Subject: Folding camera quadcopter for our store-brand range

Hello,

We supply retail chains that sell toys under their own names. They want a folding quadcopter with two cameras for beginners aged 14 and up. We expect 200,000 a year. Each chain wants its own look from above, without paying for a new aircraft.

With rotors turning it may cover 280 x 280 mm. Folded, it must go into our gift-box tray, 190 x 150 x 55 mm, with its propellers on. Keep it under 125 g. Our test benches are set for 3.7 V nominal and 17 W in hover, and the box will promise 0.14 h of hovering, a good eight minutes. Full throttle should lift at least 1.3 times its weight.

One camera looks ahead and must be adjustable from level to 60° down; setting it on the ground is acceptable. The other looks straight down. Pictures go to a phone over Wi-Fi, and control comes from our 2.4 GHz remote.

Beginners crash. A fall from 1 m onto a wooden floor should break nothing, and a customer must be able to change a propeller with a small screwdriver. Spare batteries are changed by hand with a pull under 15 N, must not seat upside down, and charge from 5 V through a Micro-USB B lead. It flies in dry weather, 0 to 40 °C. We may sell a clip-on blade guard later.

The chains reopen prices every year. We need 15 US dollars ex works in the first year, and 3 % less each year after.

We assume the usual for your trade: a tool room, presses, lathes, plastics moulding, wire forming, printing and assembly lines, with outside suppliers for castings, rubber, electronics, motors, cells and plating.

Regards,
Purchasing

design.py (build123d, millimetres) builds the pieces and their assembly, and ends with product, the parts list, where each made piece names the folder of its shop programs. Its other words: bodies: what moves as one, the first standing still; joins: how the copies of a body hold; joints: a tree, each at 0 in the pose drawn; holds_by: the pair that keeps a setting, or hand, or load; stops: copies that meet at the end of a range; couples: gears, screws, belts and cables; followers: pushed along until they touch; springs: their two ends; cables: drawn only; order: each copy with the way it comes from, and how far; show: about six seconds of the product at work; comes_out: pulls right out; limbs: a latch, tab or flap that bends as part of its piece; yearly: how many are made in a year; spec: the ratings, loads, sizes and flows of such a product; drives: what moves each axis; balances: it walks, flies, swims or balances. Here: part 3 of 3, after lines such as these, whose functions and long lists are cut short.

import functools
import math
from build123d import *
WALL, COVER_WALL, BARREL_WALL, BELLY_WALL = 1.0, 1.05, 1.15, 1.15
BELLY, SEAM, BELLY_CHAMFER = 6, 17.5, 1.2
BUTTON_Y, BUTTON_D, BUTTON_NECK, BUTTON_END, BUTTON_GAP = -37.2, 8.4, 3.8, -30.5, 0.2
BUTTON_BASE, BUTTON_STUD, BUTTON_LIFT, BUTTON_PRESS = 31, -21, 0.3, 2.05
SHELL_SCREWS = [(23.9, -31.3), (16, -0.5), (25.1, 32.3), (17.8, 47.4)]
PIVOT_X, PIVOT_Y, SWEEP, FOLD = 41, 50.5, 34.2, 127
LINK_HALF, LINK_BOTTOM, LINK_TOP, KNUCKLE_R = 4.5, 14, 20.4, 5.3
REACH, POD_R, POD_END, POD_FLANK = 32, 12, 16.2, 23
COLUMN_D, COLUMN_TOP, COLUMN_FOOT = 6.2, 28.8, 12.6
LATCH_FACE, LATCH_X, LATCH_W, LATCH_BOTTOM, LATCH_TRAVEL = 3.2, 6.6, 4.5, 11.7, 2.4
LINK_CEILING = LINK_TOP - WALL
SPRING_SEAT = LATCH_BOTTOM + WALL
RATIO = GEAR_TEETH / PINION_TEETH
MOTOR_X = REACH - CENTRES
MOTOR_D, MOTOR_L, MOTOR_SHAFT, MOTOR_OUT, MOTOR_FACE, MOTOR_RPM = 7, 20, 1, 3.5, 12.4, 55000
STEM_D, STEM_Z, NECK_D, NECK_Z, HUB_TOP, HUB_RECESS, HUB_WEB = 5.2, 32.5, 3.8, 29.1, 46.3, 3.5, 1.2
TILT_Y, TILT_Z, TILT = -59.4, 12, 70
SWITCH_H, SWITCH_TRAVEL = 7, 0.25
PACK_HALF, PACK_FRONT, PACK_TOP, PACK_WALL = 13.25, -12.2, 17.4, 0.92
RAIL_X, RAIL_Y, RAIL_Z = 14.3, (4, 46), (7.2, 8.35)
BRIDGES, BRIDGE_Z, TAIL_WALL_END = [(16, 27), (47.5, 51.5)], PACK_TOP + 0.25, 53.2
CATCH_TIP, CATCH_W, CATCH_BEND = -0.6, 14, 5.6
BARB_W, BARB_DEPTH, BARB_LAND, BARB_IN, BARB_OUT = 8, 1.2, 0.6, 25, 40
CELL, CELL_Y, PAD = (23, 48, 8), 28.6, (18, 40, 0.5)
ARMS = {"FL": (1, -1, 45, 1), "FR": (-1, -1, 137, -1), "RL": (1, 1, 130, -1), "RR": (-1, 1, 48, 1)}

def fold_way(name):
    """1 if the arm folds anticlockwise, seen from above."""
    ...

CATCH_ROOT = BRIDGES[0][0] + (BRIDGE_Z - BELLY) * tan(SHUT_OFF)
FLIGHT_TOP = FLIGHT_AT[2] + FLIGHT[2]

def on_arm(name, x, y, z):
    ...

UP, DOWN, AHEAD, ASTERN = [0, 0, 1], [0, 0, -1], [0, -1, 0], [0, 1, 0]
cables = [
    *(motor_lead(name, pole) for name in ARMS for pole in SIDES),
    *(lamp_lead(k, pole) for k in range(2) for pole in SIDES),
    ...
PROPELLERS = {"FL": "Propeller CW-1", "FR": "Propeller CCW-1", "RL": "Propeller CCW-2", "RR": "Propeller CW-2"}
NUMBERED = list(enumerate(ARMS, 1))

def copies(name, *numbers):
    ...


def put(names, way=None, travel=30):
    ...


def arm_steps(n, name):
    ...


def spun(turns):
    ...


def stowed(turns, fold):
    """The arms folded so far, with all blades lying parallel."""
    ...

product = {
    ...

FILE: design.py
    "joints": [
        *({"name": f"fold {name}", "type": "hinge", "on": "frame", "moves": f"arm {name}", "at": on_arm(name, 0, 0, SEAM), "axis": [0, 0, fold_way(name)], "range": [0, FOLD],
           "holds_by": [f"Latch button-{n}", "Lower shell-1"]} for n, name in NUMBERED),
        *({"name": f"latch {name}", "type": "slide", "on": f"arm {name}", "moves": f"latch {name}", "at": on_arm(name, LATCH_X, 0, LINK_BOTTOM), "axis": UP, "range": [0, LATCH_TRAVEL]} for name in ARMS),
        *({"name": f"rotor {name}", "type": "hinge", "on": f"arm {name}", "moves": f"rotor {name}", "at": on_arm(name, REACH, 0, COLUMN_TOP), "axis": UP} for name in ARMS),
        *({"name": f"motor {name}", "type": "hinge", "on": f"arm {name}", "moves": f"motor {name}", "at": on_arm(name, MOTOR_X, 0, MOTOR_FACE), "axis": UP} for name in ARMS),
        # Barrel and cheeks squeeze both friction rings by a fifth; the rings are drawn round
        {"name": "camera tilt", "type": "hinge", "on": "frame", "moves": "camera", "at": [0, TILT_Y, TILT_Z], "axis": [1, 0, 0], "range": [0, TILT], "holds_by": ["Friction ring-1", "Camera cassette-1"]},
        {"name": "battery", "type": "slide", "on": "frame", "moves": "battery", "at": [0, CELL_Y, RAIL_Z[0]], "axis": ASTERN, "range": [0, 40], "comes_out": True, "holds_by": ["battery catch", "Battery lid-1"]},
        {"name": "switch", "type": "slide", "on": "frame", "moves": "switch", "at": [0, BUTTON_Y, FLIGHT_TOP + SWITCH_H], "axis": DOWN, "range": [0, SWITCH_TRAVEL]},
    ],

    "limbs": [
        {"name": "power button", "of": "Power button-1", "box": [[-BUTTON_D, BUTTON_Y - BUTTON_D, FLIGHT_TOP + SWITCH_H], [BUTTON_D, BUTTON_STUD - 2, 35]], "at": [0, BUTTON_STUD - 2, BUTTON_BASE - COVER_WALL / 2], "axis": [1, 0, 0], "range": [0, BUTTON_PRESS]},
        {"name": "battery catch", "of": "Lower shell-1", "box": [[-CATCH_W / 2 - 0.3, CATCH_TIP - 1, PACK_TOP - BARB_DEPTH - 0.3], [CATCH_W / 2 + 0.3, CATCH_ROOT - 0.1, BRIDGE_Z + BELLY_WALL + 0.3]],
         "at": [0, CATCH_ROOT - 0.1, BRIDGE_Z + BELLY_WALL / 2], "axis": [-1, 0, 0], "range": [0, CATCH_BEND]},
    ],
    # The catch rides on the battery's lid, and the latch buttons on the lower jaws as the arms turn
    "followers": [{"joint": "switch", "between": ["Switch button-1", "power button"], "toward": -1}, {"joint": "battery catch", "between": ["battery catch", "Battery lid-1"], "toward": -1},
                  *({"joint": f"latch {name}", "between": [f"Latch button-{n}", "Lower shell-1"], "toward": -1} for n, name in NUMBERED)],
    "stops": [
        *({"joint": f"fold {name}", "at": at, "between": [f"Arm-{n}", "Top shell-1"]} for n, name in NUMBERED for at in (0, FOLD)),
        *({"joint": f"latch {name}", "at": at, "between": [f"Latch button-{n}", other]} for n, name in NUMBERED for at, other in ((0, "Lower shell-1"), (LATCH_TRAVEL, f"Arm-{n}"))),
        {"joint": "camera tilt", "at": 0, "between": ["Camera front-1", "Top shell-1"]},
        {"joint": "camera tilt", "at": TILT, "between": ["Camera front-1", "Camera cassette-1"]},
        {"joint": "battery", "at": 0, "between": ["Battery tray-1", "Lower shell-1"]},
    ],
    "couples": [{"follows": f"motor {name}", "drive": f"rotor {name}", "ratio": -RATIO, "between": [f"Pinion-{n}", f"Main gear-{n}"]} for n, name in NUMBERED],
    # The motor gives 0.93 mN m at its rated 1.6 A and 1.18 at 2 A, through 46 : 9 at 90 %. A rotor lifts its share at 6100 rpm and 2.6 mN m, and 1.5 times that at 7450 rpm
    "drives": [{"joint": f"rotor {name}", "by": [f"Motor can-{n}", f"Motor shaft-{n}"], "rated": 0.0042, "peak": 0.0054, "speed": MOTOR_RPM / RATIO * 6, "brake": False} for n, name in NUMBERED],
    "springs": [{"copy": f"Latch spring-{n}", "from": [f"latch {name}", on_arm(name, LATCH_X, 0, SPRING_SEAT)], "to": [f"arm {name}", on_arm(name, LATCH_X, 0, LINK_CEILING)]} for n, name in NUMBERED],
    "cables": cables,
    "balances": True,
    "order": [
        *(step for n, name in NUMBERED for step in arm_steps(n, name)),
        {"group": "barrel", "steps": [put("Camera front-1"), put(["Nose camera-1", "Nose lens-1"], ASTERN, 15), put("Camera back-1", ASTERN, 15), put("Friction ring-1", [1, 0, 0], 6), put("Friction ring-2", [-1, 0, 0], 6)]},
        {"group": "video", "steps": [put("Video board-1"), put("Wifi module-1", UP, 10), put("Aerial plug-1", UP, 10)]},
        {"group": "cassette", "steps": [put("Camera cassette-1"), put(["Belly camera-1", "Belly lens-1"], UP), put("@video", UP), put(copies("Small screw", 13, 14), UP), put("@barrel", UP)]},
        {"group": "controller", "steps": [put("Flight board-1"), put(["Switch body-1", "Switch button-1"], UP, 10), put(["Barometer-1", "Video socket-1", *copies("Lead socket", 1, 2, 3, 4), *copies("Lamp socket", 1, 2)], UP, 10), put("Battery plug-1", DOWN, 10), put("Barometer foam-1", UP, 10)]},
        {"group": "top", "steps": [put("Top shell-1"), put("Power button-1", DOWN), {"put": copies("Lamp", 1, 2), "path": [[0, 5, 0], [0, 0, -15]]}]},
        {"group": "charger", "steps": [put("Battery board-1"), put("Battery socket-1", UP, 10)]},
        {"group": "battery", "steps": [put("Battery tray-1"), put("Cell pad-1", UP), put("Cell-1", UP), put("@charger", UP), put(copies("Small screw", 15, 16), UP), put("Thermistor-1", UP, 10), put("Battery lid-1", UP)]},
        put("Lower shell-1"),
        put("@cassette", DOWN), put(copies("Short screw", 1, 2), DOWN), put(copies("Short screw", 3, 4), UP),
        put("@controller", UP), put(copies("Short screw", 5, 6), UP),
        *(put(f"@arm {name}", UP) for name in ARMS),
        # The plugs come crimped on their leads; the top shell lies beside the craft while those of its lamps go in and the aerial is pressed into its forks
        put(["Video plug-1", *copies("Lead plug", 1, 2, 3, 4), *copies("Lamp plug", 1, 2)], UP, 10),
        put("@top", UP), put(copies("Shell screw", *range(1, 2 * len(SHELL_SCREWS) + 1)) + copies("Pivot screw", 1, 2, 3, 4), DOWN),
        put(list(PROPELLERS.values()), UP), put(copies("Hub screw", 1, 2, 3, 4), UP),
        put("@battery", ASTERN, 80),
    ],
    "show": [
        {"move": {"power button": BUTTON_PRESS}, "seconds": 0.25},
        {"move": {"power button": 0}, "seconds": 0.25},
        {"light": True, "seconds": 0.2},
        {"move": {**spun(3), "camera tilt": TILT}, "seconds": 1.5, "steady": True},
        {"move": {**spun(6), "camera tilt": 0}, "seconds": 1.5, "steady": True},
        {"move": stowed(6, 0), "seconds": 0.5},
        {"move": stowed(6, FOLD), "seconds": 1.3},
        {"move": stowed(6, 0), "seconds": 1.3},
    ],
    "spec": {"grams": 105, "volts": 3.7, "watts": 17, "run_hours": 0.14, "size": [None, None, HUB_TOP]},
}
